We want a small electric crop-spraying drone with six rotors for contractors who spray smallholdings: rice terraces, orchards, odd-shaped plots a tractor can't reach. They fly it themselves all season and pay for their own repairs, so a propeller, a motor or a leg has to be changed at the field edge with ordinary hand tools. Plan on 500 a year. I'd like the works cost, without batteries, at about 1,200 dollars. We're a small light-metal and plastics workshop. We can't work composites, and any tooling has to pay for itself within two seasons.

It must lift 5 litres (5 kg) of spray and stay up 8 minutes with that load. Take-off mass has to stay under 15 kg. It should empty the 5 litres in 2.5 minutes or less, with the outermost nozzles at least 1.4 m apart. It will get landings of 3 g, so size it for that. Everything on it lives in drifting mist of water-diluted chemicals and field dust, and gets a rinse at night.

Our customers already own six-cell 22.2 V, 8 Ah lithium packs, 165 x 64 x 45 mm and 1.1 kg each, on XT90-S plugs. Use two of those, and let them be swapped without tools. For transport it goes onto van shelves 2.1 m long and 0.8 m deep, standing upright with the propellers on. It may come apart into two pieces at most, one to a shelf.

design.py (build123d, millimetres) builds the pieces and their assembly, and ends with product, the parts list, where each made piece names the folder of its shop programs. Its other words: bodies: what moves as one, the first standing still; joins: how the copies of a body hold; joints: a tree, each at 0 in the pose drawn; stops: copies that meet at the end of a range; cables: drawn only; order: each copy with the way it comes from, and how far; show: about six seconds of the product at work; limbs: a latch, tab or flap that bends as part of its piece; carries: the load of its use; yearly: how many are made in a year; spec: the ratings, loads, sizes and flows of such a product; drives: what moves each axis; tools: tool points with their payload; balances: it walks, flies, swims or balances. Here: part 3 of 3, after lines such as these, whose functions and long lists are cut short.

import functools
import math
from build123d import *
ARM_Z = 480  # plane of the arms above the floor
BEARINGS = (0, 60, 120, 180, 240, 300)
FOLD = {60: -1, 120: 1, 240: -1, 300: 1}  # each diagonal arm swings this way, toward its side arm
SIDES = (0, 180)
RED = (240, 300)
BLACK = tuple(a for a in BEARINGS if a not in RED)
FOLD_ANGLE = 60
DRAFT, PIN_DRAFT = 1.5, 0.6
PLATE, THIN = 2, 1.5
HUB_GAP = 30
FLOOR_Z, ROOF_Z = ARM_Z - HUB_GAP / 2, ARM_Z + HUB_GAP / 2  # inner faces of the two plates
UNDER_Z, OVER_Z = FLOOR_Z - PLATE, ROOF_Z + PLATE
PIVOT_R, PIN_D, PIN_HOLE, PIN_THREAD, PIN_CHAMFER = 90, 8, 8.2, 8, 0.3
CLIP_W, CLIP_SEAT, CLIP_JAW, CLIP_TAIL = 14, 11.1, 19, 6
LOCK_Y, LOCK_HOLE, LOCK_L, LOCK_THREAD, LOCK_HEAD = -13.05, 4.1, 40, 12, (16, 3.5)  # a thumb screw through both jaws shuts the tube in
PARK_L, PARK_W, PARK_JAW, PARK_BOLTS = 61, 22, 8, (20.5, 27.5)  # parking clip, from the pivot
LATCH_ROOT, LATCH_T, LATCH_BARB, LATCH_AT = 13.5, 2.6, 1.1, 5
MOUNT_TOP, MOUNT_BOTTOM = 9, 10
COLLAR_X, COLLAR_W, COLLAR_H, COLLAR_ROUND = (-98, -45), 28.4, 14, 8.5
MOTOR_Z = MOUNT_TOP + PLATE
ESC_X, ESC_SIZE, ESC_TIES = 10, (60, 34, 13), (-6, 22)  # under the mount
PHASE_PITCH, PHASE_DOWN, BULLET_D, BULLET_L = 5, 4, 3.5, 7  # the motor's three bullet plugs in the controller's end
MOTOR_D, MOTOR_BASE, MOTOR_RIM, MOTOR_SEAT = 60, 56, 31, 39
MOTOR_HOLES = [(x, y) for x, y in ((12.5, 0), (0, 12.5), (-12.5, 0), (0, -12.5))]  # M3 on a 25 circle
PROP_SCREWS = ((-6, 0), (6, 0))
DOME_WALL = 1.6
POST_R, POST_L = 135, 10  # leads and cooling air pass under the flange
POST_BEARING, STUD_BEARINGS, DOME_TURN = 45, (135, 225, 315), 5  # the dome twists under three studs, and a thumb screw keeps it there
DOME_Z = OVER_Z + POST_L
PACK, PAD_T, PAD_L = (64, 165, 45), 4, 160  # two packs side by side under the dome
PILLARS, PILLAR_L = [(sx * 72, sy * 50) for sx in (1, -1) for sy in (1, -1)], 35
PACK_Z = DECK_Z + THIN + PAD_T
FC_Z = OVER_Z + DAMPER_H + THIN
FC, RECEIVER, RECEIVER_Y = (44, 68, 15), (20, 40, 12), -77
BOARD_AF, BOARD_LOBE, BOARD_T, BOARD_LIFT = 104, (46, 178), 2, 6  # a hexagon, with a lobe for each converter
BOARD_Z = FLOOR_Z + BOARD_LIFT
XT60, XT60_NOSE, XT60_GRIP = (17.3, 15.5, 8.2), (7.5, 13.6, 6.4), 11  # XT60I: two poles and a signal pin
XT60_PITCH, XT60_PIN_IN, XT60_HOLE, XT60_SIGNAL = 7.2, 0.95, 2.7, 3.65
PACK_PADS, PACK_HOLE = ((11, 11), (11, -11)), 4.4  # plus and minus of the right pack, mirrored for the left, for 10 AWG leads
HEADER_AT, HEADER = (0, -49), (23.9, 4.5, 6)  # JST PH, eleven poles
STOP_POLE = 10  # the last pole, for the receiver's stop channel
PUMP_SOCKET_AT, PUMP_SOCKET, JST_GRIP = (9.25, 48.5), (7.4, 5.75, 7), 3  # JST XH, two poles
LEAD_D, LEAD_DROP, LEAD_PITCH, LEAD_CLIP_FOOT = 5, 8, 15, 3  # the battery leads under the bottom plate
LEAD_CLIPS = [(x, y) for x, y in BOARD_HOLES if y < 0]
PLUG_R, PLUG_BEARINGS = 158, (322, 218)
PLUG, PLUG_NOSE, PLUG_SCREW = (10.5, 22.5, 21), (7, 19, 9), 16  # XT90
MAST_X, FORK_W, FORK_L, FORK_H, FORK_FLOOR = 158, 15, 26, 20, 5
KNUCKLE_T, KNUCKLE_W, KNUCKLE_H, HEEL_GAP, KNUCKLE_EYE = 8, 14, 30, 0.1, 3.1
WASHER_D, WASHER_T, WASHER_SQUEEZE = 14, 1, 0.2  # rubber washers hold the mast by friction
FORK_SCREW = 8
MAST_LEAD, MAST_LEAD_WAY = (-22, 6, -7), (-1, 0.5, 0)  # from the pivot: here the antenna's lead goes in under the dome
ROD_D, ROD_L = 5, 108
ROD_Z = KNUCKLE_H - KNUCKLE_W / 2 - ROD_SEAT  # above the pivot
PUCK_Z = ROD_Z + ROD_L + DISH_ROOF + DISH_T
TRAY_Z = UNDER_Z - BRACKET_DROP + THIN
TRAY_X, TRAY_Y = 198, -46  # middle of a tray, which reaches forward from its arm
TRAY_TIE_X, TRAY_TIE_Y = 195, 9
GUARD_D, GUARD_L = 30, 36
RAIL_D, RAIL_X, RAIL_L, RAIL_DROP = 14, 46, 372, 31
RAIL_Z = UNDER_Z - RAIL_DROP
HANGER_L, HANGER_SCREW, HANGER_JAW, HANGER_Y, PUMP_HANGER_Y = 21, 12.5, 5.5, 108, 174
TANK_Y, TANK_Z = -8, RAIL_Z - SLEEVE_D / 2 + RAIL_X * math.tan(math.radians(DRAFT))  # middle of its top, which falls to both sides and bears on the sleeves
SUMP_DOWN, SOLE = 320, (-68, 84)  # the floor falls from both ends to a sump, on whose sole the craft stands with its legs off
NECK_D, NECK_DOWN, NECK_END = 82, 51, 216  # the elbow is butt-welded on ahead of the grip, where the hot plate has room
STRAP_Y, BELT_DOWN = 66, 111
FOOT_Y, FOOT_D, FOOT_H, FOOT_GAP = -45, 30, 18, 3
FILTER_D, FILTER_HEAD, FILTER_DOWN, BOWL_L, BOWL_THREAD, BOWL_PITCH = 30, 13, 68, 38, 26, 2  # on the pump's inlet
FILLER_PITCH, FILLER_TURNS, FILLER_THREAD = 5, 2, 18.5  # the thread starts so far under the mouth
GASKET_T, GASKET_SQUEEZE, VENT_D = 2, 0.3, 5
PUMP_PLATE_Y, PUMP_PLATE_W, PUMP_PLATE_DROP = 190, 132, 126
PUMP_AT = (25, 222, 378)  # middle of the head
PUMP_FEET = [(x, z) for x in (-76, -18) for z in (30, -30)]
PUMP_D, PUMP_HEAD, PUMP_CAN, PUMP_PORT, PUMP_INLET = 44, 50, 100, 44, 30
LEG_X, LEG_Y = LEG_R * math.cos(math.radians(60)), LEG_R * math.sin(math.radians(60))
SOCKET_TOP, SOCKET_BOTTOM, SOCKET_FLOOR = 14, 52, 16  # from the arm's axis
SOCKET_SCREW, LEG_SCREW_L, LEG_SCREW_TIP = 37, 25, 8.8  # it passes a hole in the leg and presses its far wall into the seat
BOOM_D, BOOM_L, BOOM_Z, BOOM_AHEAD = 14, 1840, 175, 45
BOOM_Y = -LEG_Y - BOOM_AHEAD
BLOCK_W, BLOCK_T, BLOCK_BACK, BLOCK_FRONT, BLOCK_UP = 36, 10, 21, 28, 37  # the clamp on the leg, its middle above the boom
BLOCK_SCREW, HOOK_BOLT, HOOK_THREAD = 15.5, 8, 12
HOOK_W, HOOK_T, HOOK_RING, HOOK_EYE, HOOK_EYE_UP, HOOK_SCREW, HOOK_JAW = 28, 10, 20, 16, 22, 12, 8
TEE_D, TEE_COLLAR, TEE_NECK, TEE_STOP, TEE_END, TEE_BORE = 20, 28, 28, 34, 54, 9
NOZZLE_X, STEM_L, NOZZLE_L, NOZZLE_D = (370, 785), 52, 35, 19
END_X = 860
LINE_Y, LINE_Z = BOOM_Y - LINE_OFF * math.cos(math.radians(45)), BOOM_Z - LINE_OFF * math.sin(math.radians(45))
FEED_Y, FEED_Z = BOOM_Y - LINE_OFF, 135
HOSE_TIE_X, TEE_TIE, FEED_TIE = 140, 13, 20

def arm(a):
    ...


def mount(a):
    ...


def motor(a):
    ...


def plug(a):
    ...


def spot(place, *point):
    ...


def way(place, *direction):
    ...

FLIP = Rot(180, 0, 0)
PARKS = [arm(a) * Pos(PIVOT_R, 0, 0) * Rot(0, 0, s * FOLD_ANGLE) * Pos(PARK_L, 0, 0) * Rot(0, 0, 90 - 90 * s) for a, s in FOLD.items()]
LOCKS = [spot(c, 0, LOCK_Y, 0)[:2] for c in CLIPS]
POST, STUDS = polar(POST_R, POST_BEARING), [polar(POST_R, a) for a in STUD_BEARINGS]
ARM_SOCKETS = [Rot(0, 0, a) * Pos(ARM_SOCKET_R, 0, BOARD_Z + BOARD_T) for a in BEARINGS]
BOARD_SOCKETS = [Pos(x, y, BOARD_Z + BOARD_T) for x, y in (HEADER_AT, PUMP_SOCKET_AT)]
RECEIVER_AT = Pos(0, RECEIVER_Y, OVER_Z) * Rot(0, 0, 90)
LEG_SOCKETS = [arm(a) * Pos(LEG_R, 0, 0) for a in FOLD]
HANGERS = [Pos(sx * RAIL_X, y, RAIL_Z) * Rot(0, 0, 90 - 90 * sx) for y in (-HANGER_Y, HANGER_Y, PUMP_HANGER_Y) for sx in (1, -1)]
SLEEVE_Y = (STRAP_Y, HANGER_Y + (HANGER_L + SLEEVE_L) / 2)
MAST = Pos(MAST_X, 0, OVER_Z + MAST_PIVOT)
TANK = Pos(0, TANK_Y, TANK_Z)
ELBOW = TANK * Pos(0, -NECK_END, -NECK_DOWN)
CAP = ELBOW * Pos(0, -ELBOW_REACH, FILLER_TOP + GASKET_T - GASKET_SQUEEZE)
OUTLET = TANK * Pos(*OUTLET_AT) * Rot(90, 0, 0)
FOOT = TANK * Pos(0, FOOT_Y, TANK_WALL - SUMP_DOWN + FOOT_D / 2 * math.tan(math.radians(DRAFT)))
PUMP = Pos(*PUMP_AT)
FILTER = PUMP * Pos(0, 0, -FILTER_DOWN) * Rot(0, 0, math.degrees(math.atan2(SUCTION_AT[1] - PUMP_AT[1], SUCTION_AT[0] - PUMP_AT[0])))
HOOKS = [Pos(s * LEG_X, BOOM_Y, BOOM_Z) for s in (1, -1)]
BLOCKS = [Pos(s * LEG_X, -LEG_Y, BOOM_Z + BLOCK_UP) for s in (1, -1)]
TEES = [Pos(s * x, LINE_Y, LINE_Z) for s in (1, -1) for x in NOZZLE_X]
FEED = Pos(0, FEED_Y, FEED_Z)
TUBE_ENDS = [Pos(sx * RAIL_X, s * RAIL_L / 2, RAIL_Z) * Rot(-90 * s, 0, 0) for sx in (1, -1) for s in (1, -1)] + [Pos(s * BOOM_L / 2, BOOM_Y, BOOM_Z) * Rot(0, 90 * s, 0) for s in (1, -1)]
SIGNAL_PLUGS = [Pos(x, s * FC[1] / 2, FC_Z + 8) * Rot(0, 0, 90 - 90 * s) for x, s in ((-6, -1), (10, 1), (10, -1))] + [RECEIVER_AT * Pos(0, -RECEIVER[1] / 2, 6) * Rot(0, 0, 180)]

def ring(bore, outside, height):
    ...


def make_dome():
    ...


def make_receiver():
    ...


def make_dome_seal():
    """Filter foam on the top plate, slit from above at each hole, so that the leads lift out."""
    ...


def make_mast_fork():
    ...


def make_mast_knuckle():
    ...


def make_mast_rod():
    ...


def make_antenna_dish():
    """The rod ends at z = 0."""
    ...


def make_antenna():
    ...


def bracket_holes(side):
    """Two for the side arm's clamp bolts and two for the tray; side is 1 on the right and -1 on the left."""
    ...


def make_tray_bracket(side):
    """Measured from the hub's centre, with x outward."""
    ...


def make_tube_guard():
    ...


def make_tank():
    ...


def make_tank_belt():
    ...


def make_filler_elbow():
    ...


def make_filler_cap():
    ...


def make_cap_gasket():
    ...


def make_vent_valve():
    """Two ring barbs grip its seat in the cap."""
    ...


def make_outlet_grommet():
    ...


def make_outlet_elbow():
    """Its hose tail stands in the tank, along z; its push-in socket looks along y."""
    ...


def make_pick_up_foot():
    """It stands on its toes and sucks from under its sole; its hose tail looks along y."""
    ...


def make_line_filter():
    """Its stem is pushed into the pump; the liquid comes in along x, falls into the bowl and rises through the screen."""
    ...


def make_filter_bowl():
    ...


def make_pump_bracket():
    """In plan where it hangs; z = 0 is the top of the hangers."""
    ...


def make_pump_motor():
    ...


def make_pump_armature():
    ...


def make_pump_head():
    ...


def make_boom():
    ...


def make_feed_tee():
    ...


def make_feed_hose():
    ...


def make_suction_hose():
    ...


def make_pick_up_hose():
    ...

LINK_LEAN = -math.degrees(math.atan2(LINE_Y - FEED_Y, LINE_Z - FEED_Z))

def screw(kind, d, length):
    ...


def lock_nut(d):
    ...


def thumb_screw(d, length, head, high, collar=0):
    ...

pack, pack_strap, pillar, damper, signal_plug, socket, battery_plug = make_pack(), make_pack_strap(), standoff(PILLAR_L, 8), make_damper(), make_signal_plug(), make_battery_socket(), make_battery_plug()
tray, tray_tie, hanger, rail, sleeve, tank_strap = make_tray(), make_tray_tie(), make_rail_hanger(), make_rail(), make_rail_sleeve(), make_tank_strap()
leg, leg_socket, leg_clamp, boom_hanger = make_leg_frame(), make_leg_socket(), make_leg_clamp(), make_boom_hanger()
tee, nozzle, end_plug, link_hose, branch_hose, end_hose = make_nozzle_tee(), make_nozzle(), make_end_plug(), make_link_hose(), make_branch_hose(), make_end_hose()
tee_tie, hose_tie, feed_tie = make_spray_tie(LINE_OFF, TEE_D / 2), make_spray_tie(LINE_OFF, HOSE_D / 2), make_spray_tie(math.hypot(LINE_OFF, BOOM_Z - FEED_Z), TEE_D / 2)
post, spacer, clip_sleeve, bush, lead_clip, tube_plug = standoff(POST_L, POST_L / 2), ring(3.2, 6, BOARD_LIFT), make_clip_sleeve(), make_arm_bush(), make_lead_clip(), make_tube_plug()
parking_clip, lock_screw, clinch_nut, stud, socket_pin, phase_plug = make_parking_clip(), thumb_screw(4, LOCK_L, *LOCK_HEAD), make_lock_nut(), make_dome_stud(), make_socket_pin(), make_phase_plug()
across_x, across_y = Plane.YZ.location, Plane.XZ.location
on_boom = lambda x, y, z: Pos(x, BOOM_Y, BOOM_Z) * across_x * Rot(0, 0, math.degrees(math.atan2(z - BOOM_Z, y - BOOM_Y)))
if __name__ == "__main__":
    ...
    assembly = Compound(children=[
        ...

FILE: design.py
        RECEIVER_AT * make_receiver(),  # Receiver-1
        *[p * signal_plug for p in SIGNAL_PLUGS],  # Signal plug
        Pos(*POST, OVER_Z) * post,  # Dome post-1
        *[Pos(x, y, OVER_Z) * stud for x, y in STUDS],  # Dome stud
        *[Pos(x, y, ROOF_Z) * FLIP * screw("button", 3, 6) for x, y in (POST, *STUDS)],  # Post screw
        Pos(0, 0, OVER_Z) * make_dome_seal(),  # Dome seal-1
        Pos(0, 0, DOME_Z) * make_dome(),  # Dome-1
        Pos(*POST, DOME_Z + DOME_WALL) * thumb_screw(3, 6, 12, 2.5, 5),  # Dome screw-1
        Pos(MAST_X, 0, OVER_Z) * make_mast_fork(),  # Mast fork-1
        *[Pos(MAST_X, s * FORK_SCREW, ROOF_Z) * FLIP * screw("button", 3, 6) for s in (1, -1)],  # Fork screw
        MAST * Rot(0, 90, 0) * Pos(0, 0, FORK_W / 2) * screw("cap", 3, 20),  # Mast bolt-1
        MAST * Rot(0, -90, 0) * Pos(0, 0, FORK_W / 2) * lock_nut(3),  # Mast nut-1
        MAST * make_mast_knuckle(),  # Mast knuckle-1
        *[MAST * Rot(0, a, 0) * Pos(0, 0, KNUCKLE_T / 2) * ring(3.2, WASHER_D, WASHER_T) for a in (90, -90)],  # Friction washer
        MAST * Pos(0, 0, ROD_Z) * make_mast_rod(),  # Mast rod-1
        MAST * Pos(0, 0, ROD_Z + ROD_L) * make_antenna_dish(),  # Antenna dish-1
        MAST * Pos(0, 0, PUCK_Z) * make_antenna(),  # Antenna-1
        Pos(0, 0, UNDER_Z) * make_tray_bracket(1),  # Right tray bracket-1
        Pos(0, 0, UNDER_Z) * Rot(0, 0, 180) * make_tray_bracket(-1),  # Left tray bracket-1
        *[Pos(0, 0, TRAY_Z + THIN / 2) * Rot(0, a, 0) * Pos(TRAY_X, TRAY_Y, 0) * tray for a in SIDES],  # Tray
        *[Pos(s * x, y, TRAY_Z + THIN) * screw("button", 3, 8) for s in (1, -1) for x, y in bracket_holes(1)[2:]],  # Tray screw
        *[Pos(s * x, y, TRAY_Z - THIN) * FLIP * lock_nut(3) for s in (1, -1) for x, y in bracket_holes(1)[2:]],  # Tray nut
        *[arm(a) * Pos(TRAY_TIE_X, 0, 0) * across_x * tray_tie for a in SIDES],  # Tray tie
        arm(0) * Pos(TRAY_TIE_X - 4 - GUARD_L / 2, 0, 0) * make_tube_guard(),  # Tube guard-1
        *[h * hanger for h in HANGERS],  # Rail hanger
        *[h * Pos(s * HANGER_SCREW, 0, RAIL_DROP + PLATE) * screw("button", 3, 8) for h in HANGERS for s in (1, -1)],  # Hanger screw
        *[h * Pos(HANGER_SCREW, 0, -HANGER_JAW) * FLIP * screw("button", 3, 12) for h in HANGERS],  # Hanger pinch screw
        *[Pos(s * RAIL_X, 0, RAIL_Z) * Rot(0, 0, 90) * rail for s in (1, -1)],  # Rail
        *[Pos(s * RAIL_X, y, RAIL_Z) * Rot(0, 0, 90) * sleeve for far in SLEEVE_Y for s in (1, -1) for y in (far, -far)],  # Rail sleeve
        TANK * make_tank(),  # Tank-1
        *[Pos(0, s * STRAP_Y, TANK_Z) * across_y * tank_strap for s in (1, -1)],  # Tank strap
        TANK * Pos(0, 0, -BELT_DOWN) * make_tank_belt(),  # Tank belt-1
        ELBOW * make_filler_elbow(),  # Filler elbow-1
        CAP * make_filler_cap(),  # Filler cap-1
        CAP * Pos(0, 0, -GASKET_T) * make_cap_gasket(),  # Cap gasket-1
        CAP * make_vent_valve(),  # Vent valve-1
        OUTLET * Rot(0, -DRAFT, 0) * make_outlet_grommet(),  # Outlet grommet-1
        OUTLET * make_outlet_elbow(),  # Outlet elbow-1
        make_pick_up_hose(),  # Pick-up hose-1
        FOOT * make_pick_up_foot(),  # Pick-up foot-1
        Pos(0, 0, UNDER_Z) * make_pump_bracket(),  # Pump bracket-1
        PUMP * make_pump_motor(),  # Pump motor-1
        PUMP * make_pump_head(),  # Pump head-1
        PUMP * Pos(-PUMP_HEAD / 2 - PUMP_CAN, 0, 0) * Rot(0, 90, 0) * make_pump_armature(),  # Pump armature-1
        *[Pos(PUMP_AT[0] + x, PUMP_PLATE_Y, PUMP_AT[2] + z) * Rot(90, 0, 0) * screw("button", 4, 12) for x, z in PUMP_FEET],  # Pump screw
        *[Pos(PUMP_AT[0] + x, PUMP_PLATE_Y + PLATE + 4, PUMP_AT[2] + z) * Rot(-90, 0, 0) * lock_nut(4) for x, z in PUMP_FEET],  # Pump nut
        FILTER * make_line_filter(),  # Line filter-1
        FILTER * Pos(0, 0, -FILTER_HEAD) * make_filter_bowl(),  # Filter bowl-1
        make_suction_hose(),  # Suction hose-1
        make_feed_hose(),  # Feed hose-1
        *[p * leg_socket for p in LEG_SOCKETS],  # Leg socket
        *[p * Pos(0, 0, -SOCKET_FLOOR) * socket_pin for p in LEG_SOCKETS],  # Socket pin
        *[p * Pos(LEG_SCREW_TIP - LEG_SCREW_L, 0, -SOCKET_SCREW) * Rot(0, -90, 0) * screw("button", 4, LEG_SCREW_L) for p in LEG_SOCKETS],  # Leg screw
        *[Rot(0, 0, a) * Pos(LEG_X, 0, 0) * leg for a in SIDES],  # Leg frame
        *[b * leg_clamp for b in BLOCKS],  # Leg clamp
        *[b * Pos(BLOCK_W / 2, BLOCK_SCREW, 0) * Rot(0, 90, 0) * screw("cap", 4, 30) for b in BLOCKS],  # Leg clamp screw
        *[h * boom_hanger for h in HOOKS],  # Boom hanger
        *[b * Pos(s * HOOK_BOLT, -BLOCK_FRONT - HOOK_T, 0) * Rot(90, 0, 0) * screw("button", 4, 20) for b in BLOCKS for s in (1, -1)],  # Boom hanger bolt
        *[h * Pos(0, HOOK_SCREW, -HOOK_JAW) * FLIP * screw("cap", 3, 16) for h in HOOKS],  # Boom pinch screw
        Pos(0, BOOM_Y, BOOM_Z) * make_boom(),  # Boom-1
        *[p * tube_plug for p in TUBE_ENDS],  # Tube plug
        FEED * make_feed_tee(),  # Feed tee-1
        *[t * tee for t in TEES],  # Nozzle tee
        *[t * Pos(0, 0, -STEM_L) * nozzle for t in TEES],  # Nozzle
        *[FEED * Rot(LINK_LEAN, 0, 0) * Rot(0, 0, a) * link_hose for a in SIDES],  # Link hose
        *[Pos(s * sum(NOZZLE_X) / 2, LINE_Y, LINE_Z) * branch_hose for s in (1, -1)],  # Branch hose
        *[Pos(s * (NOZZLE_X[1] + TEE_STOP + END_X + 20) / 2, LINE_Y, LINE_Z) * end_hose for s in (1, -1)],  # End hose
        *[Pos(s * END_X, LINE_Y, LINE_Z) * Rot(0, 90 * s, 0) * end_plug for s in (1, -1)],  # End plug
        *[on_boom(t.position.X + s * TEE_TIE, LINE_Y, LINE_Z) * tee_tie for k, t in enumerate(TEES) for s in (-1, 1) if (k, s) != (2, 1)],  # Tee tie
        *[on_boom(s * HOSE_TIE_X, LINE_Y, LINE_Z) * hose_tie for s in (1, -1)],  # Hose tie
        *[on_boom(s * FEED_TIE, FEED_Y, FEED_Z) * feed_tie for s in (1, -1)],  # Feed tie
    ])


# The product
def one(name, *numbers):
    return [f"{name}-{n}" for n in numbers]


def every(name, count):
    return one(name, *range(1, count + 1))


def share(name, k, each=1):
    """The copies that belong to the k-th arm or side, counted from 0."""
    return one(name, *range(k * each + 1, (k + 1) * each + 1))


def made(folder, material, finish, **more):
    return {"folder": folder, "material": material, "finish": finish, **more}


def bought(name, material, finish, grams, **more):
    return {"bought": name, "material": material, "finish": finish, "grams": grams, **more}


def standard(name, finish="stainless steel"):
    return {"bought": name, "finish": finish}


def thread(d, pitch, start, end, male=False):
    return {"male": male, "d": d, "pitch": pitch, "from": list(start), "to": list(end)}


def put(copies, way_in, travel, **more):
    return {"put": [copies] if isinstance(copies, str) else copies, "from": list(way_in), "travel": travel, **more}


ALU, STRONG, SHEET, NYLON = "aluminium 6061-T6", "aluminium 7075-T6", "aluminium 5052-H32", "PA6-GF30"
CARBON, BLACK_PLASTIC, RED_PLASTIC = "#2b2b2b anodised", "#222222 plastic", "#b8262a plastic"
MOTOR = "brushless outrunner motor 5212, 340 KV, 22.2 V 800 W 36 A, shaft 4"
PUMP_NAME = "brushed DC motor 12 V 30 W with diaphragm pump head, 3 l/min, 3 bar"
XT90 = "XT90-S anti-spark connector 90 A, 120 A peak, panel socket with brass nuts, and plug"
FILTER_NAME = "line filter 14 push-in, stainless screen 50 mesh (0.3 mm), with screw-off bowl"
HOSE = "polyurethane hose 14 x 11"
TIE = "cable tie 3.6 x 200, nylon, 180 N"
UP, DOWN = (0, 0, 1), (0, 0, -1)
RPM = 6  # degrees a second
PLUG_LIFT = 36  # a plug is pulled 9 out of its socket and then laid aside on its leads, clear of the folding arm

# Screws that end in a metal thread get medium threadlocker, but those that are worked in the field go in dry: lock, leg and dome screws.
# All loose nuts have a nylon insert.
pieces = {
    "Bottom plate": made("bottom_plate", STRONG, CARBON),
    "Top plate": made("top_plate", STRONG, CARBON),
    "Pivot pin": made("pivot_pin", STRONG, "aluminium"),
    "Arm clip": made("arm_clip", NYLON, RED_PLASTIC),
    "Parking clip": made("parking_clip", NYLON, RED_PLASTIC),
    "Clamp half": made("clamp_half", NYLON, BLACK_PLASTIC),
    "Arm tube": made("arm_tube", STRONG, CARBON),
    "Root half": made("root_half", NYLON, BLACK_PLASTIC),
    "Black mount bottom": made("mount_bottom", NYLON, BLACK_PLASTIC),
    "Red mount bottom": made("mount_bottom", NYLON, RED_PLASTIC),
    "Black mount top": made("mount_top", NYLON, BLACK_PLASTIC),
    "Red mount top": made("mount_top", NYLON, RED_PLASTIC),
    "Motor plate": made("motor_plate", ALU, CARBON),
    "Propeller plate": made("propeller_plate", ALU, CARBON),
    "Distribution board": made("distribution_board", "FR4", "green"),
    "Lead seal": made("lead_seal", "foam", "black foam"),
    "Dome seal": made("dome_seal", "foam", "black foam"),
    "Window filter": made("window_filter", "foam", "black foam"),
    "Pack pad": made("pack_pad", "foam", "black foam"),
    "Lip pad": made("lip_pad", "foam", "black foam"),
    "Deck": made("deck", SHEET, CARBON),
    "Damped plate": made("damped_plate", ALU, CARBON),
    "Dome": made("dome", "ASA", "#0a0a0a glossy plastic"),
    "Dome stud": made("dome_stud", ALU, "black anodised"),
    "Mast fork": made("mast_fork", ALU, "black anodised"),
    "Mast knuckle": made("mast_knuckle", ALU, "black anodised"),
    "Mast rod": made("mast_rod", STRONG, "black anodised"),
    "Antenna dish": made("antenna_dish", ALU, "black anodised"),
    "Right tray bracket": made("right_tray_bracket", SHEET, "#b8262a anodised"),
    "Left tray bracket": made("left_tray_bracket", SHEET, "#b8262a anodised"),
    "Tray": made("tray", ALU, CARBON),
    "Tube guard": made("tube_guard", "rubber EPDM", "black rubber"),
    "Rail hanger": made("rail_hanger", "aluminium 6063-T6", "black anodised"),
    "Rail": made("rail", ALU, CARBON),
    "Rail sleeve": made("rail_sleeve", "rubber EPDM", "black rubber"),
    "Tank": made("tank", "HDPE", "#e9e4e2 plastic"),
    "Filler elbow": made("filler_elbow", "HDPE", "#eeeadf plastic"),
    "Filler cap": made("filler_cap", "PP", "#fbfaf2 plastic"),
    "Cap gasket": made("cap_gasket", "rubber FKM", "black rubber"),
    "Pump bracket": made("pump_bracket", SHEET, "black anodised"),
    "Leg socket": made("leg_socket", ALU, "aluminium"),
    "Leg frame": made("leg_frame", ALU, "aluminium"),
    "Leg clamp": made("leg_clamp", ALU, "black anodised"),
    "Boom hanger": made("boom_hanger", "aluminium 6063-T6", "black anodised"),
    "Boom": made("boom", STRONG, CARBON),
    "Motor base": bought(MOTOR, "aluminium", "black anodised", 26, threads=[thread(3, 0.5, (x, y, 0), (x, y, 5)) for x, y in MOTOR_HOLES]),
    "Motor stator": bought(MOTOR, "silicon steel", "dark grey steel", 64),
    "Motor windings": bought(MOTOR, "copper", "copper", 45),
    "Motor bearing outer ring": bought(MOTOR, "bearing steel", "steel", 1.7),
    "Motor bearing inner ring": bought(MOTOR, "bearing steel", "steel", 0.7),
    "Motor shaft": bought(MOTOR, "stainless steel", "steel", 6),
    "Motor circlip": bought(MOTOR, "spring steel", "blackened steel", 0.2),
    "Motor magnet ring": bought(MOTOR, "steel and neodymium", "#1c1a18 paint", 50),
    "Motor bell": bought(MOTOR, "aluminium", "black anodised", 15, threads=[thread(3, 0.5, (x, y, MOTOR_SEAT), (x, y, MOTOR_SEAT - 6)) for x, y in PROP_SCREWS]),
    "Anticlockwise propeller": bought("propeller 19 x 6.5 inch, anticlockwise", "carbon fibre", "#55554f paint", 36),
    "Clockwise propeller": bought("propeller 19 x 6.5 inch, clockwise", "carbon fibre", "#55554f paint", 36),
    "Speed controller": bought("brushless speed controller 60 A, 6S 25 V, potted, current limit set to 36 A", "FR4", RED_PLASTIC, 42),
    "Phase plug": bought("bullet plug 3.5 mm, 40 A, in shrink sleeve", "brass", BLACK_PLASTIC, 0.7),
    "Arm socket": bought("XT60I right-angle board socket 60 A, with signal pin", "nylon", "#f4c020 plastic", 3.6),
    "Arm plug": bought("XT60I plug 60 A, with signal pin", "nylon", "#f4c020 plastic", 3.4),
    "Harness socket": bought("JST PH board socket, 11 poles", "nylon", "white plastic", 0.5),
    "Harness plug": bought("JST PH plug, 11 poles", "nylon", "white plastic", 0.5),
    "Pump socket": bought("JST XH board socket, 2 poles, 3 A", "nylon", "white plastic", 0.3),
    "Pump plug": bought("JST XH plug, 2 poles, 3 A", "nylon", "white plastic", 0.2),
    "Arm fuse": bought("surface-mount fuse 40 A, 32 V", "ceramic", "white plastic", 0.3),
    "Pack fuse": bought("surface-mount fuse 125 A, 32 V", "ceramic", "white plastic", 2),
    "Battery pack": bought("lithium polymer battery pack 6S 22.2 V 8 Ah 25C, with protection board and thermistor", "lithium polymer", "dark grey plastic", 1100),
    "Battery socket": bought(XT90, "nylon", BLACK_PLASTIC, 10, threads=[thread(3, 0.5, (0, s * PLUG_SCREW, -PLATE), (0, s * PLUG_SCREW, -PLATE - 4.5)) for s in (1, -1)]),
    "Battery plug": bought(XT90, "nylon", "#f4c020 plastic", 8),
    "Flight controller": bought("flight controller 5 V 2 W, with gyros, accelerometers and barometer", "ABS", "dark grey plastic", 40),
    "Receiver": bought("radio receiver 2.4 GHz with a separate stop channel, 5 V 0.3 W", "ABS", BLACK_PLASTIC, 12),
    "Antenna": bought("GNSS antenna with compass, 5 V 0.3 W", "ABS", "white plastic", 32),
    "Signal plug": bought("JST GH plug", "nylon", "white plastic", 0.3),
    "Damper": bought("rubber ball damper 14 x 10", "silicone", "blue rubber", 1.2),
    "Pack strap": bought("hook-and-loop strap 20 x 400", "webbing", "black fabric", 7, flexible=True),
    "Tank strap": bought("webbing strap 20 x 1200 with cam buckle", "webbing", "black fabric", 26, flexible=True),
    "Tank belt": bought("webbing strap 20 x 1300 with cam buckle", "webbing", "black fabric", 28, flexible=True),
    "Pump motor": bought(PUMP_NAME, "steel", "#1c1a18 paint", 190),
    "Pump armature": bought(PUMP_NAME, "steel and copper", "copper", 100),
    "Pump head": bought(PUMP_NAME, "PP", BLACK_PLASTIC, 110),
    "Outlet grommet": bought("top-hat tank seal for a 20 mm hole and a 15 mm spigot", "rubber FKM", "black rubber", 1.9),
    "Outlet elbow": bought("push-in tank elbow 14 with hose tail 9", "PP", BLACK_PLASTIC, 13),
    "Pick-up hose": bought("rubber hose 12 x 9", "rubber EPDM", "black rubber", 14, flexible=True),
    "Pick-up foot": bought("weighted suction foot 30 with hose tail 9", "ceramic and PP", "white plastic", 20),

    "Line filter": bought(FILTER_NAME, "PP", BLACK_PLASTIC, 20, threads=[thread(BOWL_THREAD, BOWL_PITCH, (0, 0, -FILTER_HEAD), (0, 0, -FILTER_HEAD - 8), True)]),
    "Filter bowl": bought(FILTER_NAME, "PP", "clear", 7.5, threads=[thread(BOWL_THREAD, BOWL_PITCH, (0, 0, 0), (0, 0, -9))]),
    "Vent valve": bought("duckbill vent valve 5", "rubber FKM", "black rubber", 0.2),
    "Feed tee": bought("push-in tee 14", "PP", BLACK_PLASTIC, 32),
    "Nozzle tee": bought("push-in tee 14 with nozzle stem M10x1", "PP", BLACK_PLASTIC, 26, threads=[thread(10, 1, (0, 0, -STEM_L), (0, 0, -STEM_L - 8), True)]),
    "Nozzle": bought("spray nozzle M10x1 with anti-drip valve, 0.6 l/min", "PP", "#ff6a14 plastic", 6, threads=[thread(10, 1, (0, 0, 0), (0, 0, -9))]),
    "End plug": bought("push-in end cap 14", "PP", BLACK_PLASTIC, 12),
    **{name: bought(HOSE, "TPU", "#141414 plastic", grams, flexible=True) for name, grams in (("Feed hose", 62), ("Suction hose", 9), ("Link hose", 22), ("Branch hose", 25), ("End hose", 4))},
    **{name: bought(TIE, "PA66", finish, 0.7, flexible=True) for name, finish in (("Controller tie", BLACK_PLASTIC), ("Tray tie", BLACK_PLASTIC), ("Tee tie", "white plastic"), ("Hose tie", "white plastic"), ("Feed tie", "white plastic"))},
    "Pillar": bought("hexagon standoff M3 x 35, female-female, 5.5 across flats, aluminium", "aluminium", "#b8262a anodised", 2.2, threads=[thread(3, 0.5, (0, 0, 0), (0, 0, 8)), thread(3, 0.5, (0, 0, PILLAR_L), (0, 0, PILLAR_L - 8))]),
    "Board spacer": bought("round spacer M3 x 6, bore 3.2, outside 6, nylon", "PA66", "white plastic", 0.15),
    "Arm bush": bought("rubber cable sleeve with lip, for a 20 mm bore", "rubber EPDM", "black rubber", 0.6),
    "Lead clip": bought("twin cable clamp for 5 mm leads, nylon", "PA66", BLACK_PLASTIC, 1.2),
    "Dome post": bought("hexagon standoff M3 x 10, female-female, 5.5 across flats, brass", "brass", "brass", 1.76, threads=[thread(3, 0.5, (0, 0, z), (0, 0, POST_L / 2)) for z in (0, POST_L)]),
    "Dome screw": bought("knurled thumb screw M3 x 6, with collar, head 12 x 7.5", "stainless steel 303", "blackened stainless steel", 3.5, threads=[thread(3, 0.5, (0, 0, 0), (0, 0, -6), True)]),
    "Lock screw": bought("flat knurled thumb screw DIN 653 M4 x 40", "stainless steel 303", "stainless steel", 9.4, threads=[thread(4, 0.7, (0, 0, LOCK_THREAD - LOCK_L), (0, 0, -LOCK_L), True)]),
    "Socket pin": bought("slotted spring pin ISO 8752 3 x 6", "stainless spring steel 301", "stainless steel", 0.2, flexible=True),
    "Clip sleeve": bought("aluminium round spacer M3 x 30, threaded, outside 6", "aluminium", "aluminium", 1.82, threads=[thread(3, 0.5, (0, 0, 0), (0, 0, HUB_GAP))]),
    "Tube plug": bought("ribbed rubber end plug for tube dia. 14 x 1", "rubber EPDM", "black rubber", 0.8),
    "Friction washer": bought("rubber washer 3.2 x 14 x 1, 70 Shore A", "rubber EPDM", "black rubber", 0.17),
    "Lock nut": {**standard("CLINCH M4"), "material": "hardened stainless steel A286"},  # the grade for sheet up to 90 HRB, which clinches into the 7075 top plate
    **{name: standard(size) for name, size in (
        ("Pivot screw", "ISO7380 M4x8"), ("Sleeve screw", "ISO7380 M3x8"), ("Hub bolt", "ISO4762 M3x40"), ("Hub nut", "ISO10511 M3"), ("Motor screw", "ISO7380 M3x6"), ("Board screw", "ISO7380 M3x16"), ("Board nut", "ISO10511 M3"),
        ("Lead clip screw", "ISO7380 M3x20"), ("Post screw", "ISO7380 M3x6"), ("Socket screw", "ISO7380 M3x6"), ("Pillar screw", "ISO7380 M3x8"), ("Fork screw", "ISO7380 M3x6"), ("Tray nut", "ISO10511 M3"), ("Hanger screw", "ISO7380 M3x8"),
        ("Hanger pinch screw", "ISO7380 M3x12"), ("Pump screw", "ISO7380 M4x12"), ("Pump nut", "ISO10511 M4"), ("Leg screw", "ISO7380 M4x25"))},
    **{name: standard(size, "blackened stainless steel") for name, size in (
        ("Mount screw", "TAPPING 2.9x19"), ("Propeller screw", "ISO7380 M3x12"), ("Mast bolt", "ISO4762 M3x20"), ("Mast nut", "ISO10511 M3"), ("Tray screw", "ISO7380 M3x8"),
        ("Leg clamp screw", "ISO4762 M4x30"), ("Boom hanger bolt", "ISO7380 M4x20"), ("Boom pinch screw", "ISO4762 M3x16"))},
}

TEE_TIES = (one("Tee tie", 1, 2), one("Tee tie", 3, 4), one("Tee tie", 5), one("Tee tie", 6, 7))
bodies, joints, stops, drives, joins, limbs, cables, arm_groups = {"frame": ["Bottom plate-1"]}, [], [], [], [], [], [], []


def cable(d, colour, *through):
    cables.append({"d": d, "finish": f"{colour} rubber", "through": [[body, list(spot(place, *at)), list(way(place, *heading))] for body, place, at, heading in through]})


# Electrics
# Rail 22.2 V, 75 A in hover and 220 A for seconds: two 6S packs in parallel, each by two 10 AWG leads through its yellow anti-spark XT90 plug to the board.
#   Both plugs and both sockets have minus on the bevelled side, so either pack fits either socket.
#   Each pack has its own protection; the board has a 125 A fuse for each pack, a 40 A fuse for each arm and a fuse before each converter.
#   Pulling both plugs is the hard stop; a stop command from the receiver shuts gate U3 on the board, which cuts all six throttle signals without the flight controller.
#   The speed controllers are set to stop their motors without a signal; a lost link or a broken stop lead leaves the gate open.
#   The board is varnished, the bottom plate is shut under it, and its plugs are packed with dielectric grease.
# Rail 12 V, 3 A: converter U1 on the board, for the pump (2.5 A), switched by Q1, over a JST XH plug and two 22 AWG leads.
# Rail 5 V, 1 A: converter U2 on the board, for the flight controller over the harness, and from there for the receiver and the antenna.
# Each motor: a 60 A speed controller under its mount, which limits it to 36 A (0.97 N m, 5600 rpm and 43 N with its propeller).
#   Two 14 AWG leads and a signal lead run inside the arm from an XT60I plug on the board; three 16 AWG phase leads end in bullet plugs.
#   No brakes and no encoders: the controllers commutate from back EMF.
# The harness also carries the six throttle signals, the pump signal and the battery voltage between the board and the flight controller.
#   Its eleventh pole takes the stop channel straight from the receiver.
HERE, OUT, BACK, FRONT, REAR = Pos(), (1, 0, 0), (-1, 0, 0), (0, -1, 0), (0, 1, 0)
COIL_FROM, COIL_PITCH, COIL_TURNS = 110, 100, 3  # in a folding arm the leads lie in a loose coil, which gives the length that the fold takes
LOCK_OUT, LEG_SCREW_OUT, LATCH_LIFT, LEGS_OUT = 49.5 * 360, 28 * 360, 3.4, 520  # a lock screw drawn so far frees the tube; let go, it rests on the tank and stays in its hole
LEGS_FREE = {f"leg screw {a}": LEG_SCREW_OUT for a in FOLD}

for k, a in enumerate(BEARINGS):
    colour, n = ("Red", RED.index(a) + 1) if a in RED else ("Black", BLACK.index(a) + 1)
    top, bottom, tube_copy, roots = f"{colour} mount top-{n}", f"{colour} mount bottom-{n}", f"Arm tube-{k + 1}", share("Root half", k, 2)
    fixed = [f"{name}-{k + 1}" for name in ("Motor base", "Motor stator", "Motor windings")] + share("Motor bearing outer ring", k, 2)
    turning = [f"{name}-{k + 1}" for name in ("Motor bell", "Motor magnet ring", "Motor shaft", "Motor circlip")] + share("Motor bearing inner ring", k, 2)
    propeller = f"{'Clockwise' if k % 2 else 'Anticlockwise'} propeller-{k // 2 + 1}"
    screws, ties, esc = share("Mount screw", k, 8), share("Controller tie", k, 2), f"Speed controller-{k + 1}"
    body, outward = f"arm {a}" if a in FOLD else "frame", way(arm(a), *OUT)
    bullets = share("Phase plug", k, 3)
    parts = [tube_copy, f"Arm bush-{k + 1}", *roots, top, bottom, f"Motor plate-{k + 1}", esc, *bullets, *ties, *screws, *share("Motor screw", k, 4), *fixed]
    steps = [{"put": [tube_copy]}]
    joins += [[half, tube_copy, "glue"] for half in roots] + [[f"Arm bush-{k + 1}", tube_copy, "press"]] + [[t, esc, "tie"] for t in ties] + [[b, esc, "press"] for b in bullets]
    joins += [[f"Arm socket-{k + 1}", "Distribution board-1", "solder"], [f"Arm plug-{k + 1}", f"Arm socket-{k + 1}", "press"]]
    if a in FOLD:
        j, s = list(FOLD).index(a) + 1, FOLD[a]
        leg_seat, park, lock = f"Leg socket-{j}", PARKS[j - 1], f"Lock screw-{j}"
        parts += [leg_seat, f"Socket pin-{j}"]
        steps += [put(leg_seat, outward, 140), put(f"Socket pin-{j}", DOWN, 44)]
        joins += [[leg_seat, tube_copy, "glue"], [f"Socket pin-{j}", leg_seat, "press"], [f"Lock nut-{j}", "Top plate-1", "press"]]
        bodies[f"lock {a}"], bodies[f"leg screw {a}"] = [lock], [f"Leg screw-{j}"]
        limbs.append({"name": f"park latch {a}", "of": f"Parking clip-{j}", "box": [[-PARK_W, -PARK_JAW - 1, 9], [PARK_W, LATCH_ROOT - 1, HUB_GAP / 2]],
                      "at": list(spot(park, 0, LATCH_ROOT - 1, CLIP_SEAT + LATCH_T / 2)), "axis": list(way(park, *BACK)), "range": [0, LATCH_LIFT]})
        joints += [
            {"name": f"lock {a}", "type": "screw", "on": "frame", "moves": f"lock {a}", "at": [*LOCKS[j - 1], UNDER_Z], "axis": list(DOWN), "pitch": 0.7, "range": [0, LOCK_OUT], "comes_out": True,
             "holds_by": [lock, "Bottom plate-1"]},
            {"name": f"fold {a}", "type": "hinge", "on": "frame", "moves": body, "at": list(spot(arm(a), PIVOT_R, 0, 0)), "axis": [0, 0, s], "range": [0, FOLD_ANGLE],
             "after": {**LEGS_FREE, "legs": LEGS_OUT, f"lock {a}": LOCK_OUT, f"park latch {a}": LATCH_LIFT, **({"plug 1": PLUG_LIFT, "plug 2": PLUG_LIFT} if a in RED else {})}, "holds_by": [lock, tube_copy]},
            {"name": f"leg screw {a}", "type": "screw", "on": body, "moves": f"leg screw {a}", "at": list(spot(LEG_SOCKETS[j - 1], 0, 0, -SOCKET_SCREW)), "axis": list(way(arm(a), *BACK)), "pitch": 0.7,
             "range": [0, 37 * 360], "comes_out": True, "holds_by": [f"Leg screw-{j}", f"Leg frame-{1 if a in (60, 300) else 2}"]}]
        stops += [{"joint": f"fold {a}", "at": at, "between": [tube_copy, f"{name}-{j}"]} for at, name in ((0, "Arm clip"), (FOLD_ANGLE, "Parking clip"))]
    elif a == 0:
        steps.append(put("Tube guard-1", way(arm(a), *BACK), 140))
    steps += [put(f"Arm bush-{k + 1}", way(arm(a), *BACK), 8), put(roots[0], DOWN, 20), put(roots[1], UP, 20), put(bottom, DOWN, 20), put(esc, DOWN, 20), put(bullets, way(arm(a), *BACK), 8), {"put": ties, "in_place": "tied"}, put(top, UP, 20),
              {"group": f"motor {a}", "steps": [{"put": fixed + turning}, put(f"Motor plate-{k + 1}", DOWN, 10), put(share("Motor screw", k, 4), DOWN, 10)]}, put(f"@motor {a}", UP, 20), put(screws, UP, 60)]
    arm_groups.append({"group": f"arm {a}", "steps": steps})
    bodies.setdefault(body, []).extend(parts)
    bodies[f"rotor {a}"] = [*turning, propeller, f"Propeller plate-{k + 1}", *share("Propeller screw", k, 2)]
    joints.append({"name": f"rotor {a}", "type": "hinge", "on": body, "moves": f"rotor {a}", "at": list(spot(motor(a), 0, 0, 0)), "axis": [0, 0, -1 if k % 2 else 1]})
    drives.append({"joint": f"rotor {a}", "by": [fixed[1], turning[1]], "rated": 0.6, "peak": 0.97, "speed": 5600 * RPM, "brake": False})
    esc_end = ESC_X - ESC_SIZE[0] / 2
    for d, colour, pole, y, z in ((3.5, "red", (-XT60_PITCH / 2, 0), -6.5, -1.5), (3.5, "black", (XT60_PITCH / 2, 0), 6.5, -1.5), (2, "white", (0, 2), 5.5, 3)):
        slack = [(body, arm(a) * Pos(COIL_FROM + n * COIL_PITCH / 4, 0, 0) * Rot(90 * n, 0, 0), (0, y, z), (COIL_PITCH / math.tau, -z, y)) for n in range(1, 4 * COIL_TURNS)]
        slack = [(body, arm(a), (COIL_FROM, y, z), OUT), *slack, (body, arm(a), (COIL_FROM + COIL_TURNS * COIL_PITCH, y, z), OUT)] if a in FOLD else [(body, arm(a), (COIL_FROM, y, z), OUT)]
        cable(d, colour, ("frame", ARM_SOCKETS[k], (XT60[0] - XT60_PIN_IN + XT60_GRIP, pole[0], XT60[2] / 2 + pole[1]), OUT), (body, arm(a), (PIVOT_R - 8, y, z), OUT), *slack,
              (body, mount(a), (COLLAR_X[1] - 3, y, z), OUT), (body, mount(a), (esc_end, y * 1.6 if d > 2 else 10, -MOUNT_BOTTOM - (6 if d > 2 else 10)), OUT))
    for n in (-1, 0, 1):
        cable(2.5, "black", (body, mount(a), (esc_end - BULLET_L + 1, n * PHASE_PITCH, -MOUNT_BOTTOM - PHASE_DOWN), BACK), (body, mount(a), (-36.5, n * 2.7, 2), UP), (body, mount(a), (-36.5, n * 2.7, 6.5), UP),
              (body, mount(a), (-MOTOR_BASE / 2, n * 2.7, MOTOR_Z + 4), OUT))

for k, (a, s) in enumerate(zip(PLUG_BEARINGS, (1, -1))):
    body = f"battery plug {k + 1}"
    bodies[body] = [f"Battery plug-{k + 1}"]
    joints.append({"name": f"plug {k + 1}", "type": "slide", "on": "frame", "moves": body, "at": list(spot(plug(a), 0, 0, 0)), "axis": list(UP), "range": [0, PLUG_LIFT], "comes_out": True,
                   "holds_by": [f"Battery plug-{k + 1}", f"Battery socket-{k + 1}"]})
    stops.append({"joint": f"plug {k + 1}", "at": 0, "between": [f"Battery plug-{k + 1}", f"Battery socket-{k + 1}"]})
    clip, low = LEAD_CLIPS[k], UNDER_Z - LEAD_DROP
    for colour, t, y, aside, (px, py) in zip(("red", "black"), (5.5 * s, -5.5 * s), (-62, -73), (LEAD_PITCH / 2, -LEAD_PITCH / 2), PACK_PADS):
        cable(LEAD_D, colour, ("frame", HERE, (s * PACK[0], y, PACK_Z + 14), (s, 0, 0)), ("frame", plug(a), (-50, t, PLUG[2] + 40), DOWN), ("frame", plug(a), (-32, t, PLUG[2] + 16), OUT),
              ("frame", plug(a), (-16, t, PLUG[2] + 16), OUT), (body, plug(a), (0, t, PLUG[2]), DOWN))
        inward = (Vector(s * px, py) - Vector(clip[0] - s * 14, clip[1] + aside)).normalized()
        cable(LEAD_D, colour, ("frame", plug(a), (-PLUG[0] / 2, t, low - FLOOR_Z), BACK), *[("frame", HERE, (clip[0] + s * x, clip[1] + aside, low), (-s, 0, 0)) for x in (4, -4)],
              ("frame", HERE, tuple(Vector(s * px, py, low) - inward * (BOARD_Z - low)), tuple(inward)), ("frame", HERE, (s * px, py, BOARD_Z), UP))

for colour, side in (("red", 1), ("black", -1)):
    x, y = PUMP_SOCKET_AT[0] + 1.25 * side, PUMP_SOCKET_AT[1]
    cable(1.7, colour, ("frame", BOARD_SOCKETS[1], (1.25 * side, 0, PUMP_SOCKET[2] + JST_GRIP), UP), ("frame", HERE, (x, y + 7, ARM_Z + 10), REAR), ("frame", HERE, (x, BOARD_LOBE[1] / 2, ARM_Z + 10), REAR),
          ("frame", HERE, (x + 6, 160, ARM_Z - 2), (0.2, 1, 0)), ("frame", PUMP, (PUMP_HEAD / 2 + 8 + 3 * side, 0, 55), DOWN), ("frame", PUMP, (PUMP_HEAD / 2 + 8 + 3 * side, 0, 15), DOWN))
x = SIGNAL_PLUGS[0].position.X
cable(3.5, "grey", ("frame", BOARD_SOCKETS[0], (x, 0, HEADER[2] + JST_GRIP), UP), ("frame", HERE, (x, HEADER_AT[1], FC_Z - 3), UP), ("frame", SIGNAL_PLUGS[0], (0, 4, 0), FRONT))
for colour, s in (("red", -2), ("black", 0), ("white", 2)):
    cable(1.2, colour, ("frame", SIGNAL_PLUGS[2], (s, 4, 0), REAR), ("frame", HERE, (38 - s, RECEIVER_Y + 12, FC_Z), (0.2, -1, -0.3)), ("frame", SIGNAL_PLUGS[3], (-s, 4, 0), FRONT))
cable(1.2, "white", ("frame", BOARD_SOCKETS[0], (STOP_POLE, 0, HEADER[2] + JST_GRIP), UP), ("frame", HERE, (STOP_POLE, HEADER_AT[1], OVER_Z + 4), UP),
      ("frame", HERE, (34, RECEIVER_Y + 14, OVER_Z + 9), (0.2, -1, -0.1)), ("frame", SIGNAL_PLUGS[3], (-4, 4, 0), FRONT))  # the stop channel
WOUND = [("mast", MAST * Rot(0, 0, -90 * n), (0, -4.2, PUCK_Z - 26 - 17 * n), (-0.39, 0, -1)) for n in range(5)]  # one turn round the rod
cable(3, "black", ("mast", MAST, (15, -15, PUCK_Z), (0.3, -0.3, -1)), ("mast", MAST, (11, -13, PUCK_Z - 14), (-0.7, 0.5, -0.4)), *WOUND,
      ("mast", MAST, (-10, -6, 18), (-0.3, 0.1, -1)), ("frame", MAST, (-12, -3, 5), (-0.1, 0.4, -1)), ("frame", MAST, MAST_LEAD, MAST_LEAD_WAY), ("frame", MAST, (-34.5, 12.25, -7), MAST_LEAD_WAY), ("frame", HERE, (104, 34, OVER_Z + 8), (-0.7, 0.7, 0.1)),
      ("frame", HERE, (50, 68, FC_Z + 8), BACK), ("frame", SIGNAL_PLUGS[1], (0, 4, 0), FRONT))

LINE = [*every("Nozzle tee", 4), *every("Nozzle", 4), "Feed tee-1", *every("Link hose", 2), *every("Branch hose", 2), *every("End hose", 2), *every("End plug", 2)]
SPRAY_TIES = [*every("Tee tie", 7), *every("Hose tie", 2), *every("Feed tie", 2)]
bodies["undercarriage"] = [*every("Leg frame", 2), *every("Leg clamp", 2), *every("Leg clamp screw", 2), *every("Boom hanger", 2), *every("Boom hanger bolt", 4), *every("Boom pinch screw", 2), "Boom-1", *one("Tube plug", 5, 6), *LINE, *SPRAY_TIES]
bodies["mast"] = ["Mast knuckle-1", *every("Friction washer", 2), "Mast rod-1", "Antenna dish-1", "Antenna-1"]
bodies["dome"], bodies["dome screw"], bodies["filter bowl"] = ["Dome-1"], ["Dome screw-1"], ["Filter bowl-1"]
bodies["pump shaft"] = ["Pump armature-1"]
bodies["cap"] = ["Filler cap-1", "Cap gasket-1", "Vent valve-1"]
joints += [
    # The legs sit in four sockets, on four arms, and come out once the four leg screws are drawn back and the feed hose is out of its tee; one socket is named
    {"name": "legs", "type": "slide", "on": "arm 300", "moves": "undercarriage", "at": [LEG_X, -LEG_Y, ARM_Z - SOCKET_BOTTOM], "axis": list(DOWN), "range": [0, LEGS_OUT], "comes_out": True, "lifted": True,
     "after": LEGS_FREE, "holds_by": ["Leg screw-4", "Leg frame-1"]},
    {"name": "dome screw", "type": "screw", "on": "frame", "moves": "dome screw", "at": [*POST, DOME_Z], "axis": list(UP), "pitch": 0.5, "range": [0, 13 * 360], "comes_out": True, "holds_by": ["Dome screw-1", "Dome-1"]},
    {"name": "dome", "type": "turn-slide", "on": "frame", "moves": "dome", "at": [0, 0, DOME_Z], "axis": list(UP), "range": {"turn": [0, DOME_TURN], "slide": [0, 160]}, "comes_out": True,
     "after": {"mast": 90, "dome screw": 360, "dome.turn": DOME_TURN}, "holds_by": ["Dome screw-1", "Dome-1"]},
    {"name": "filter bowl", "type": "screw", "on": "frame", "moves": "filter bowl", "at": list(FILTER.position), "axis": list(DOWN), "pitch": BOWL_PITCH, "range": [0, 17 * 360], "comes_out": True,
     "holds_by": ["Filter bowl-1", "Line filter-1"]},
    {"name": "mast", "type": "hinge", "on": "frame", "moves": "mast", "at": list(MAST.position), "axis": [-1, 0, 0], "range": [0, 90], "holds_by": ["Friction washer-1", "Mast fork-1"]},
    {"name": "cap", "type": "screw", "on": "frame", "moves": "cap", "at": list(CAP.position), "axis": list(UP), "pitch": FILLER_PITCH, "range": [0, 1620], "comes_out": True, "holds_by": ["Cap gasket-1", "Filler elbow-1"]},
    {"name": "pump", "type": "hinge", "on": "frame", "moves": "pump shaft", "at": list(PUMP_AT), "axis": [1, 0, 0]}]
stops += [{"joint": "legs", "at": 0, "between": ["Leg frame-1", "Leg socket-4"]}] + [{"joint": "mast", "at": at, "between": ["Mast knuckle-1", "Mast fork-1"]} for at in (0, 90)]
drives.append({"joint": "pump", "by": ["Pump motor-1", "Pump armature-1"], "rated": 0.06, "peak": 0.08, "speed": 3000 * RPM, "brake": False})

joins += [[f"Tube plug-{n + 1}", ("Rail-1", "Rail-2", "Boom-1")[n // 2], "press"] for n in range(6)]
joins += [[f"Rail hanger-{n + 1}", f"Rail-{n % 2 + 1}", "clamp"] for n in range(6)] + [[f"Rail sleeve-{n + 1}", f"Rail-{n % 4 // 2 + 1}", "press"] for n in range(8)]
# Straps and cable ties are shut by their buckle, hooks or ratchet: tied
joins += [[f"Tank strap-{n + 1}", other, "tie"] for n in range(2) for other in ("Tank-1", f"Rail sleeve-{n + 1}", f"Rail sleeve-{n + 3}")] + [["Tank belt-1", "Tank-1", "tie"]]
joins += [[s, other, "tie"] for s in every("Pack strap", 2) for other in every("Battery pack", 2)] + [[pad, "Deck-1", "glue"] for pad in ("Pack pad-1", *every("Lip pad", 2))] + [["Lead seal-1", "Bottom plate-1", "glue"], ["Dome seal-1", "Top plate-1", "glue"], ["Window filter-1", "Top plate-1", "press"]]
joins += [[d, plate, "snap"] for d in every("Damper", 4) for plate in ("Top plate-1", "Damped plate-1")] + [["Flight controller-1", "Damped plate-1", "glue"], ["Receiver-1", "Top plate-1", "glue"]]  # by adhesive tape
joins += [[p, unit, "press"] for p, unit in zip(every("Signal plug", 4), ["Flight controller-1"] * 3 + ["Receiver-1"])]  # they latch in their sockets
joins += [join for name in ("Harness", "Pump") for join in ([f"{name} socket-1", "Distribution board-1", "solder"], [f"{name} plug-1", f"{name} socket-1", "press"])]
joins += [[fuse, "Distribution board-1", "solder"] for fuse in every("Arm fuse", 6) + every("Pack fuse", 2)]
joins += [["Mast rod-1", "Mast knuckle-1", "glue"], ["Mast rod-1", "Antenna dish-1", "glue"], ["Antenna-1", "Antenna dish-1", "glue"], ["Tube guard-1", "Arm tube-1", "press"]]
joins += [[f"Tray tie-{n + 1}", f"Arm tube-{3 * n + 1}", "tie"] for n in range(2)]
# Each hose end, the feed hose's in the feed tee too, is held by the collet of a push-in fitting and sealed by its O-ring: a press
joins += [["Filler elbow-1", "Tank-1", "weld"], ["Vent valve-1", "Filler cap-1", "press"], ["Cap gasket-1", "Filler cap-1", "press"], ["Outlet grommet-1", "Tank-1", "snap"], ["Outlet elbow-1", "Outlet grommet-1", "press"],
          ["Pick-up hose-1", "Outlet elbow-1", "press"], ["Pick-up hose-1", "Pick-up foot-1", "press"],
          ["Suction hose-1", "Outlet elbow-1", "press"], ["Suction hose-1", "Line filter-1", "press"], ["Line filter-1", "Pump head-1", "press"], ["Feed hose-1", "Pump head-1", "press"]]
joins += [[t, other, "tie"] for k, group in enumerate(TEE_TIES) for t in group for other in ("Boom-1", f"Nozzle tee-{k + 1}")]
for n in (1, 2):
    inner, outer = f"Nozzle tee-{2 * n - 1}", f"Nozzle tee-{2 * n}"
    joins += [[f"Leg clamp-{n}", f"Leg frame-{n}", "clamp"], [f"Boom hanger-{n}", "Boom-1", "clamp"], [f"Hose tie-{n}", "Boom-1", "tie"], [f"Hose tie-{n}", f"Link hose-{n}", "tie"], [f"Feed tie-{n}", "Boom-1", "tie"], [f"Feed tie-{n}", "Feed tee-1", "tie"]]
    joins += [[f"{name}-{n}", end, "press"] for name, ends in (("Link hose", ("Feed tee-1", inner)), ("Branch hose", (inner, outer)), ("End hose", (outer, f"End plug-{n}"))) for end in ends]

SWING_IN = 41  # a folding arm goes onto its pin so far folded, clear of its clip's jaws
order = [
    {"put": ["Bottom plate-1"]},
    put(every("Pivot pin", 6), UP, 10), put(every("Pivot screw", 6), DOWN, 12), put(every("Clip sleeve", 16), UP, 10), put(every("Sleeve screw", 16), DOWN, 12),
    put(every("Rail hanger", 4), DOWN, 10), put(every("Hanger screw", 8), UP, 12),
    put(every("Battery socket", 2), DOWN, 10), put(every("Socket screw", 4), UP, 10),
    {"group": "board", "steps": [{"put": ["Distribution board-1"]}, put([*every("Arm socket", 6), "Harness socket-1", "Pump socket-1", *every("Arm fuse", 6), *every("Pack fuse", 2)], UP, 8)]},
    put("Lead seal-1", UP, 10), put(every("Board spacer", 4), UP, 10), put("@board", UP, 30), put(every("Board screw", 2) + every("Lead clip screw", 2), UP, 24), put(every("Lead clip", 2), DOWN, 14), put(every("Board nut", 4), DOWN, 14),
    put(every("Arm clip", 4), UP, 34), put(one("Clamp half", 1, 2), UP, 20), *arm_groups,
    *[put(f"@arm {a}", UP, 60, turn={"at": list(spot(arm(a), PIVOT_R, 0, 0)), "axis": [0, 0, s], "angle": SWING_IN}) for a, s in FOLD.items()], *[put(f"@arm {a}", UP, 40) for a in SIDES],
    put(one("Clamp half", 3, 4), UP, 20), put(every("Parking clip", 4), UP, 34), *[put(f"Arm plug-{k + 1}", way(arm(a), *OUT), 8) for k, a in enumerate(BEARINGS)],
    {"group": "roof", "steps": [
        {"put": ["Top plate-1"]}, put(every("Lock nut", 4), UP, 6), put(["Dome post-1", *every("Dome stud", 3)], UP, 10), put(every("Post screw", 4), DOWN, 10),
        put(every("Pillar", 4), UP, 10), put(every("Pillar screw", 4), DOWN, 10), put("Mast fork-1", UP, 10), put(every("Fork screw", 2), DOWN, 10), put(every("Damper", 4), UP, 10)]},
    put("@roof", UP, 20), put(one("Pivot screw", *range(7, 13)) + one("Sleeve screw", *range(17, 33)), UP, 12), put(every("Hub bolt", 4), UP, 44),
    put(["Right tray bracket-1", "Left tray bracket-1"], DOWN, 12), put(every("Hub nut", 4), DOWN, 8), put(every("Lock screw", 4), DOWN, 44),
    put("Tray-1", OUT, 30), put("Tray-2", BACK, 30), put(every("Tray screw", 4), UP, 12), put(every("Tray nut", 4), DOWN, 8), {"put": every("Tray tie", 2), "in_place": "tied"},
    {"group": "pump", "steps": [{"put": ["Pump bracket-1"]}, put(one("Rail hanger", 5, 6), DOWN, 10), put(one("Hanger screw", 9, 10, 11, 12), UP, 12),
                                 put(["Pump motor-1", "Pump head-1", "Pump armature-1"], REAR, 20), put(every("Pump screw", 4), FRONT, 14), put(every("Pump nut", 4), REAR, 8),
                                 put(["Line filter-1", "Filter bowl-1"], DOWN, 24)]},
    put(every("Rail sleeve", 4), DOWN, 30), put(every("Rail", 2), FRONT, 400), put(one("Rail sleeve", 5, 7), REAR, 72), put(one("Rail sleeve", 6, 8), FRONT, 72),
    put(one("Tube plug", 1, 3), REAR, 12), put(one("Tube plug", 2, 4), FRONT, 12),
    put("@pump", REAR, 30), put(every("Hanger pinch screw", 6), DOWN, 16),
    {"group": "tank", "steps": [
        {"put": ["Tank-1"]}, put("Outlet grommet-1", REAR, 10), put("Outlet elbow-1", REAR, 30), {"put": ["Pick-up foot-1"], "path": [[0, 0, SUMP_DOWN - NECK_DOWN - FOOT_H / 2], [0, -NECK_END, 0]]},
        {"put": ["Pick-up hose-1"], "in_place": "threaded"}, put("Filler elbow-1", FRONT, 30), {"put": ["Tank belt-1"], "in_place": "tied"},
        {"group": "cap", "steps": [{"put": ["Filler cap-1"]}, put("Vent valve-1", DOWN, 36), put("Cap gasket-1", DOWN, 36)]}, put("@cap", UP, 36, lead=FILLER_PITCH, at=list(CAP.position))]},
    put("@tank", DOWN, 120), {"put": every("Tank strap", 2), "in_place": "tied"}, {"put": ["Suction hose-1"], "in_place": "threaded"},  # bent by hand and pushed in at both ends
    {"group": "spray line", "steps": [{"put": ["Feed tee-1"]}, *[put(f"{name}-{n}", (s, 0, 0), 30) for s, side in ((1, 1), (-1, 2)) for name, n in (
        ("Link hose", side), ("Nozzle tee", 2 * side - 1), ("Branch hose", side), ("Nozzle tee", 2 * side), ("End hose", side), ("End plug", side))], put(every("Nozzle", 4), DOWN, 12)]},
    {"group": "undercarriage", "steps": [
        {"put": ["Boom-1"]}, put("Boom hanger-1", OUT, 800), put("Boom hanger-2", BACK, 800), put("Tube plug-5", OUT, 12), put("Tube plug-6", BACK, 12),
        put(every("Boom pinch screw", 2), DOWN, 20), put(every("Leg clamp", 2), REAR, 10), put(every("Boom hanger bolt", 4), FRONT, 24),
        put(every("Leg frame", 2), DOWN, 270), put("Leg clamp screw-1", OUT, 34), put("Leg clamp screw-2", OUT, 34), put("@spray line", FRONT, 40), {"put": SPRAY_TIES, "in_place": "tied"}]},
    put("@undercarriage", DOWN, 480), *[put(f"Leg screw-{j + 1}", way(arm(a), *BACK), 26) for j, a in enumerate(FOLD)],
    {"put": ["Feed hose-1"], "in_place": "threaded"},  # bent by hand and pushed in at both ends
    put(["Harness plug-1", "Pump plug-1"], UP, 30), put(["Window filter-1", "Dome seal-1"], UP, 20), put("Damped plate-1", UP, 40), put("Flight controller-1", UP, 30), put("Receiver-1", UP, 20),
    *[put(f"Signal plug-{n + 1}", way(p, *REAR), 8) for n, p in enumerate(SIGNAL_PLUGS)],
    put("Deck-1", UP, 20), put(one("Pillar screw", 5, 6, 7, 8), UP, 12), put("Pack pad-1", UP, 20), put(every("Lip pad", 2), UP, 14),
    put("Battery pack-1", UP, 20), put("Battery pack-2", UP, 50), {"put": every("Pack strap", 2), "in_place": "tied"},
    {"group": "knuckle", "steps": [{"put": ["Mast knuckle-1"]}, put("Friction washer-1", OUT, 4), put("Friction washer-2", BACK, 4)]},
    put("@knuckle", UP, 20), put("Mast bolt-1", OUT, 24), put("Mast nut-1", BACK, 8),
    put("Dome-1", UP, 100, turn={"at": [0, 0, DOME_Z], "axis": list(UP), "angle": DOME_TURN}), put("Dome screw-1", UP, 10),
    put("Mast rod-1", UP, 16), put("Antenna dish-1", UP, 12), put("Antenna-1", UP, 10), put(every("Battery plug", 2), UP, 30),
    put(every("Anticlockwise propeller", 3) + every("Clockwise propeller", 3), UP, 10), put(every("Propeller plate", 6), UP, 10), put(every("Propeller screw", 12), UP, 16),
]

ROTORS = [f"rotor {a}" for a in BEARINGS]
product = {
    "name": "Crop-spraying hexacopter",
    "yearly": 500,
    "pieces": pieces,
    "bodies": bodies,
    "joins": joins,
    "joints": joints,
    "stops": stops,
    "limbs": limbs,
    "drives": drives,
    "tools": [{"on": "Tank-1", "at": [0, 0, TANK_Z - SUMP_DOWN + 45], "payload_kg": 5}],  # the load of spray that it lifts: the tank is filled to its long tick, and has room for more
    "balances": True,
    "cables": cables,
    "order": order,
    "carries": [{"on": ["Tank-1"], "newtons": 50}],
    "show": [
        {"move": {r: 360 for r in ROTORS}, "seconds": 1.5},
        {"move": {r: 1440 for r in ROTORS}, "seconds": 1.5, "steady": True},
        {"move": {**{r: 3600 for r in ROTORS}, "pump": 1800}, "seconds": 2.5, "steady": True},
        {"move": {r: 3960 for r in ROTORS}, "seconds": 1}],
    "spec": {
        "grams": 8500,  # estimate: dry, with both packs
        "volts": 22.2,
        "watts": 1700,
        "loads": [*[{"on": plate, "newtons": 44, "way": list(UP)} for plate in one("Motor plate", 1, 2)],  # a rotor's full thrust, on a side arm and on a folding one
                  {"on": "Leg socket-1", "newtons": 110, "way": list(UP)},  # its share of a landing at 3 g
                  {"on": "Tank-1", "newtons": 250, "way": list(DOWN)}],  # filled to the brim by mistake, on the ground
        "flows": [{"of": "water", "in": list(spot(FOOT, 0, 0, FOOT_GAP + 2)), "out": list(spot(t, 0, 0, 4 - STEM_L - NOZZLE_L)), "bore": 1.2} for t in TEES]},
}
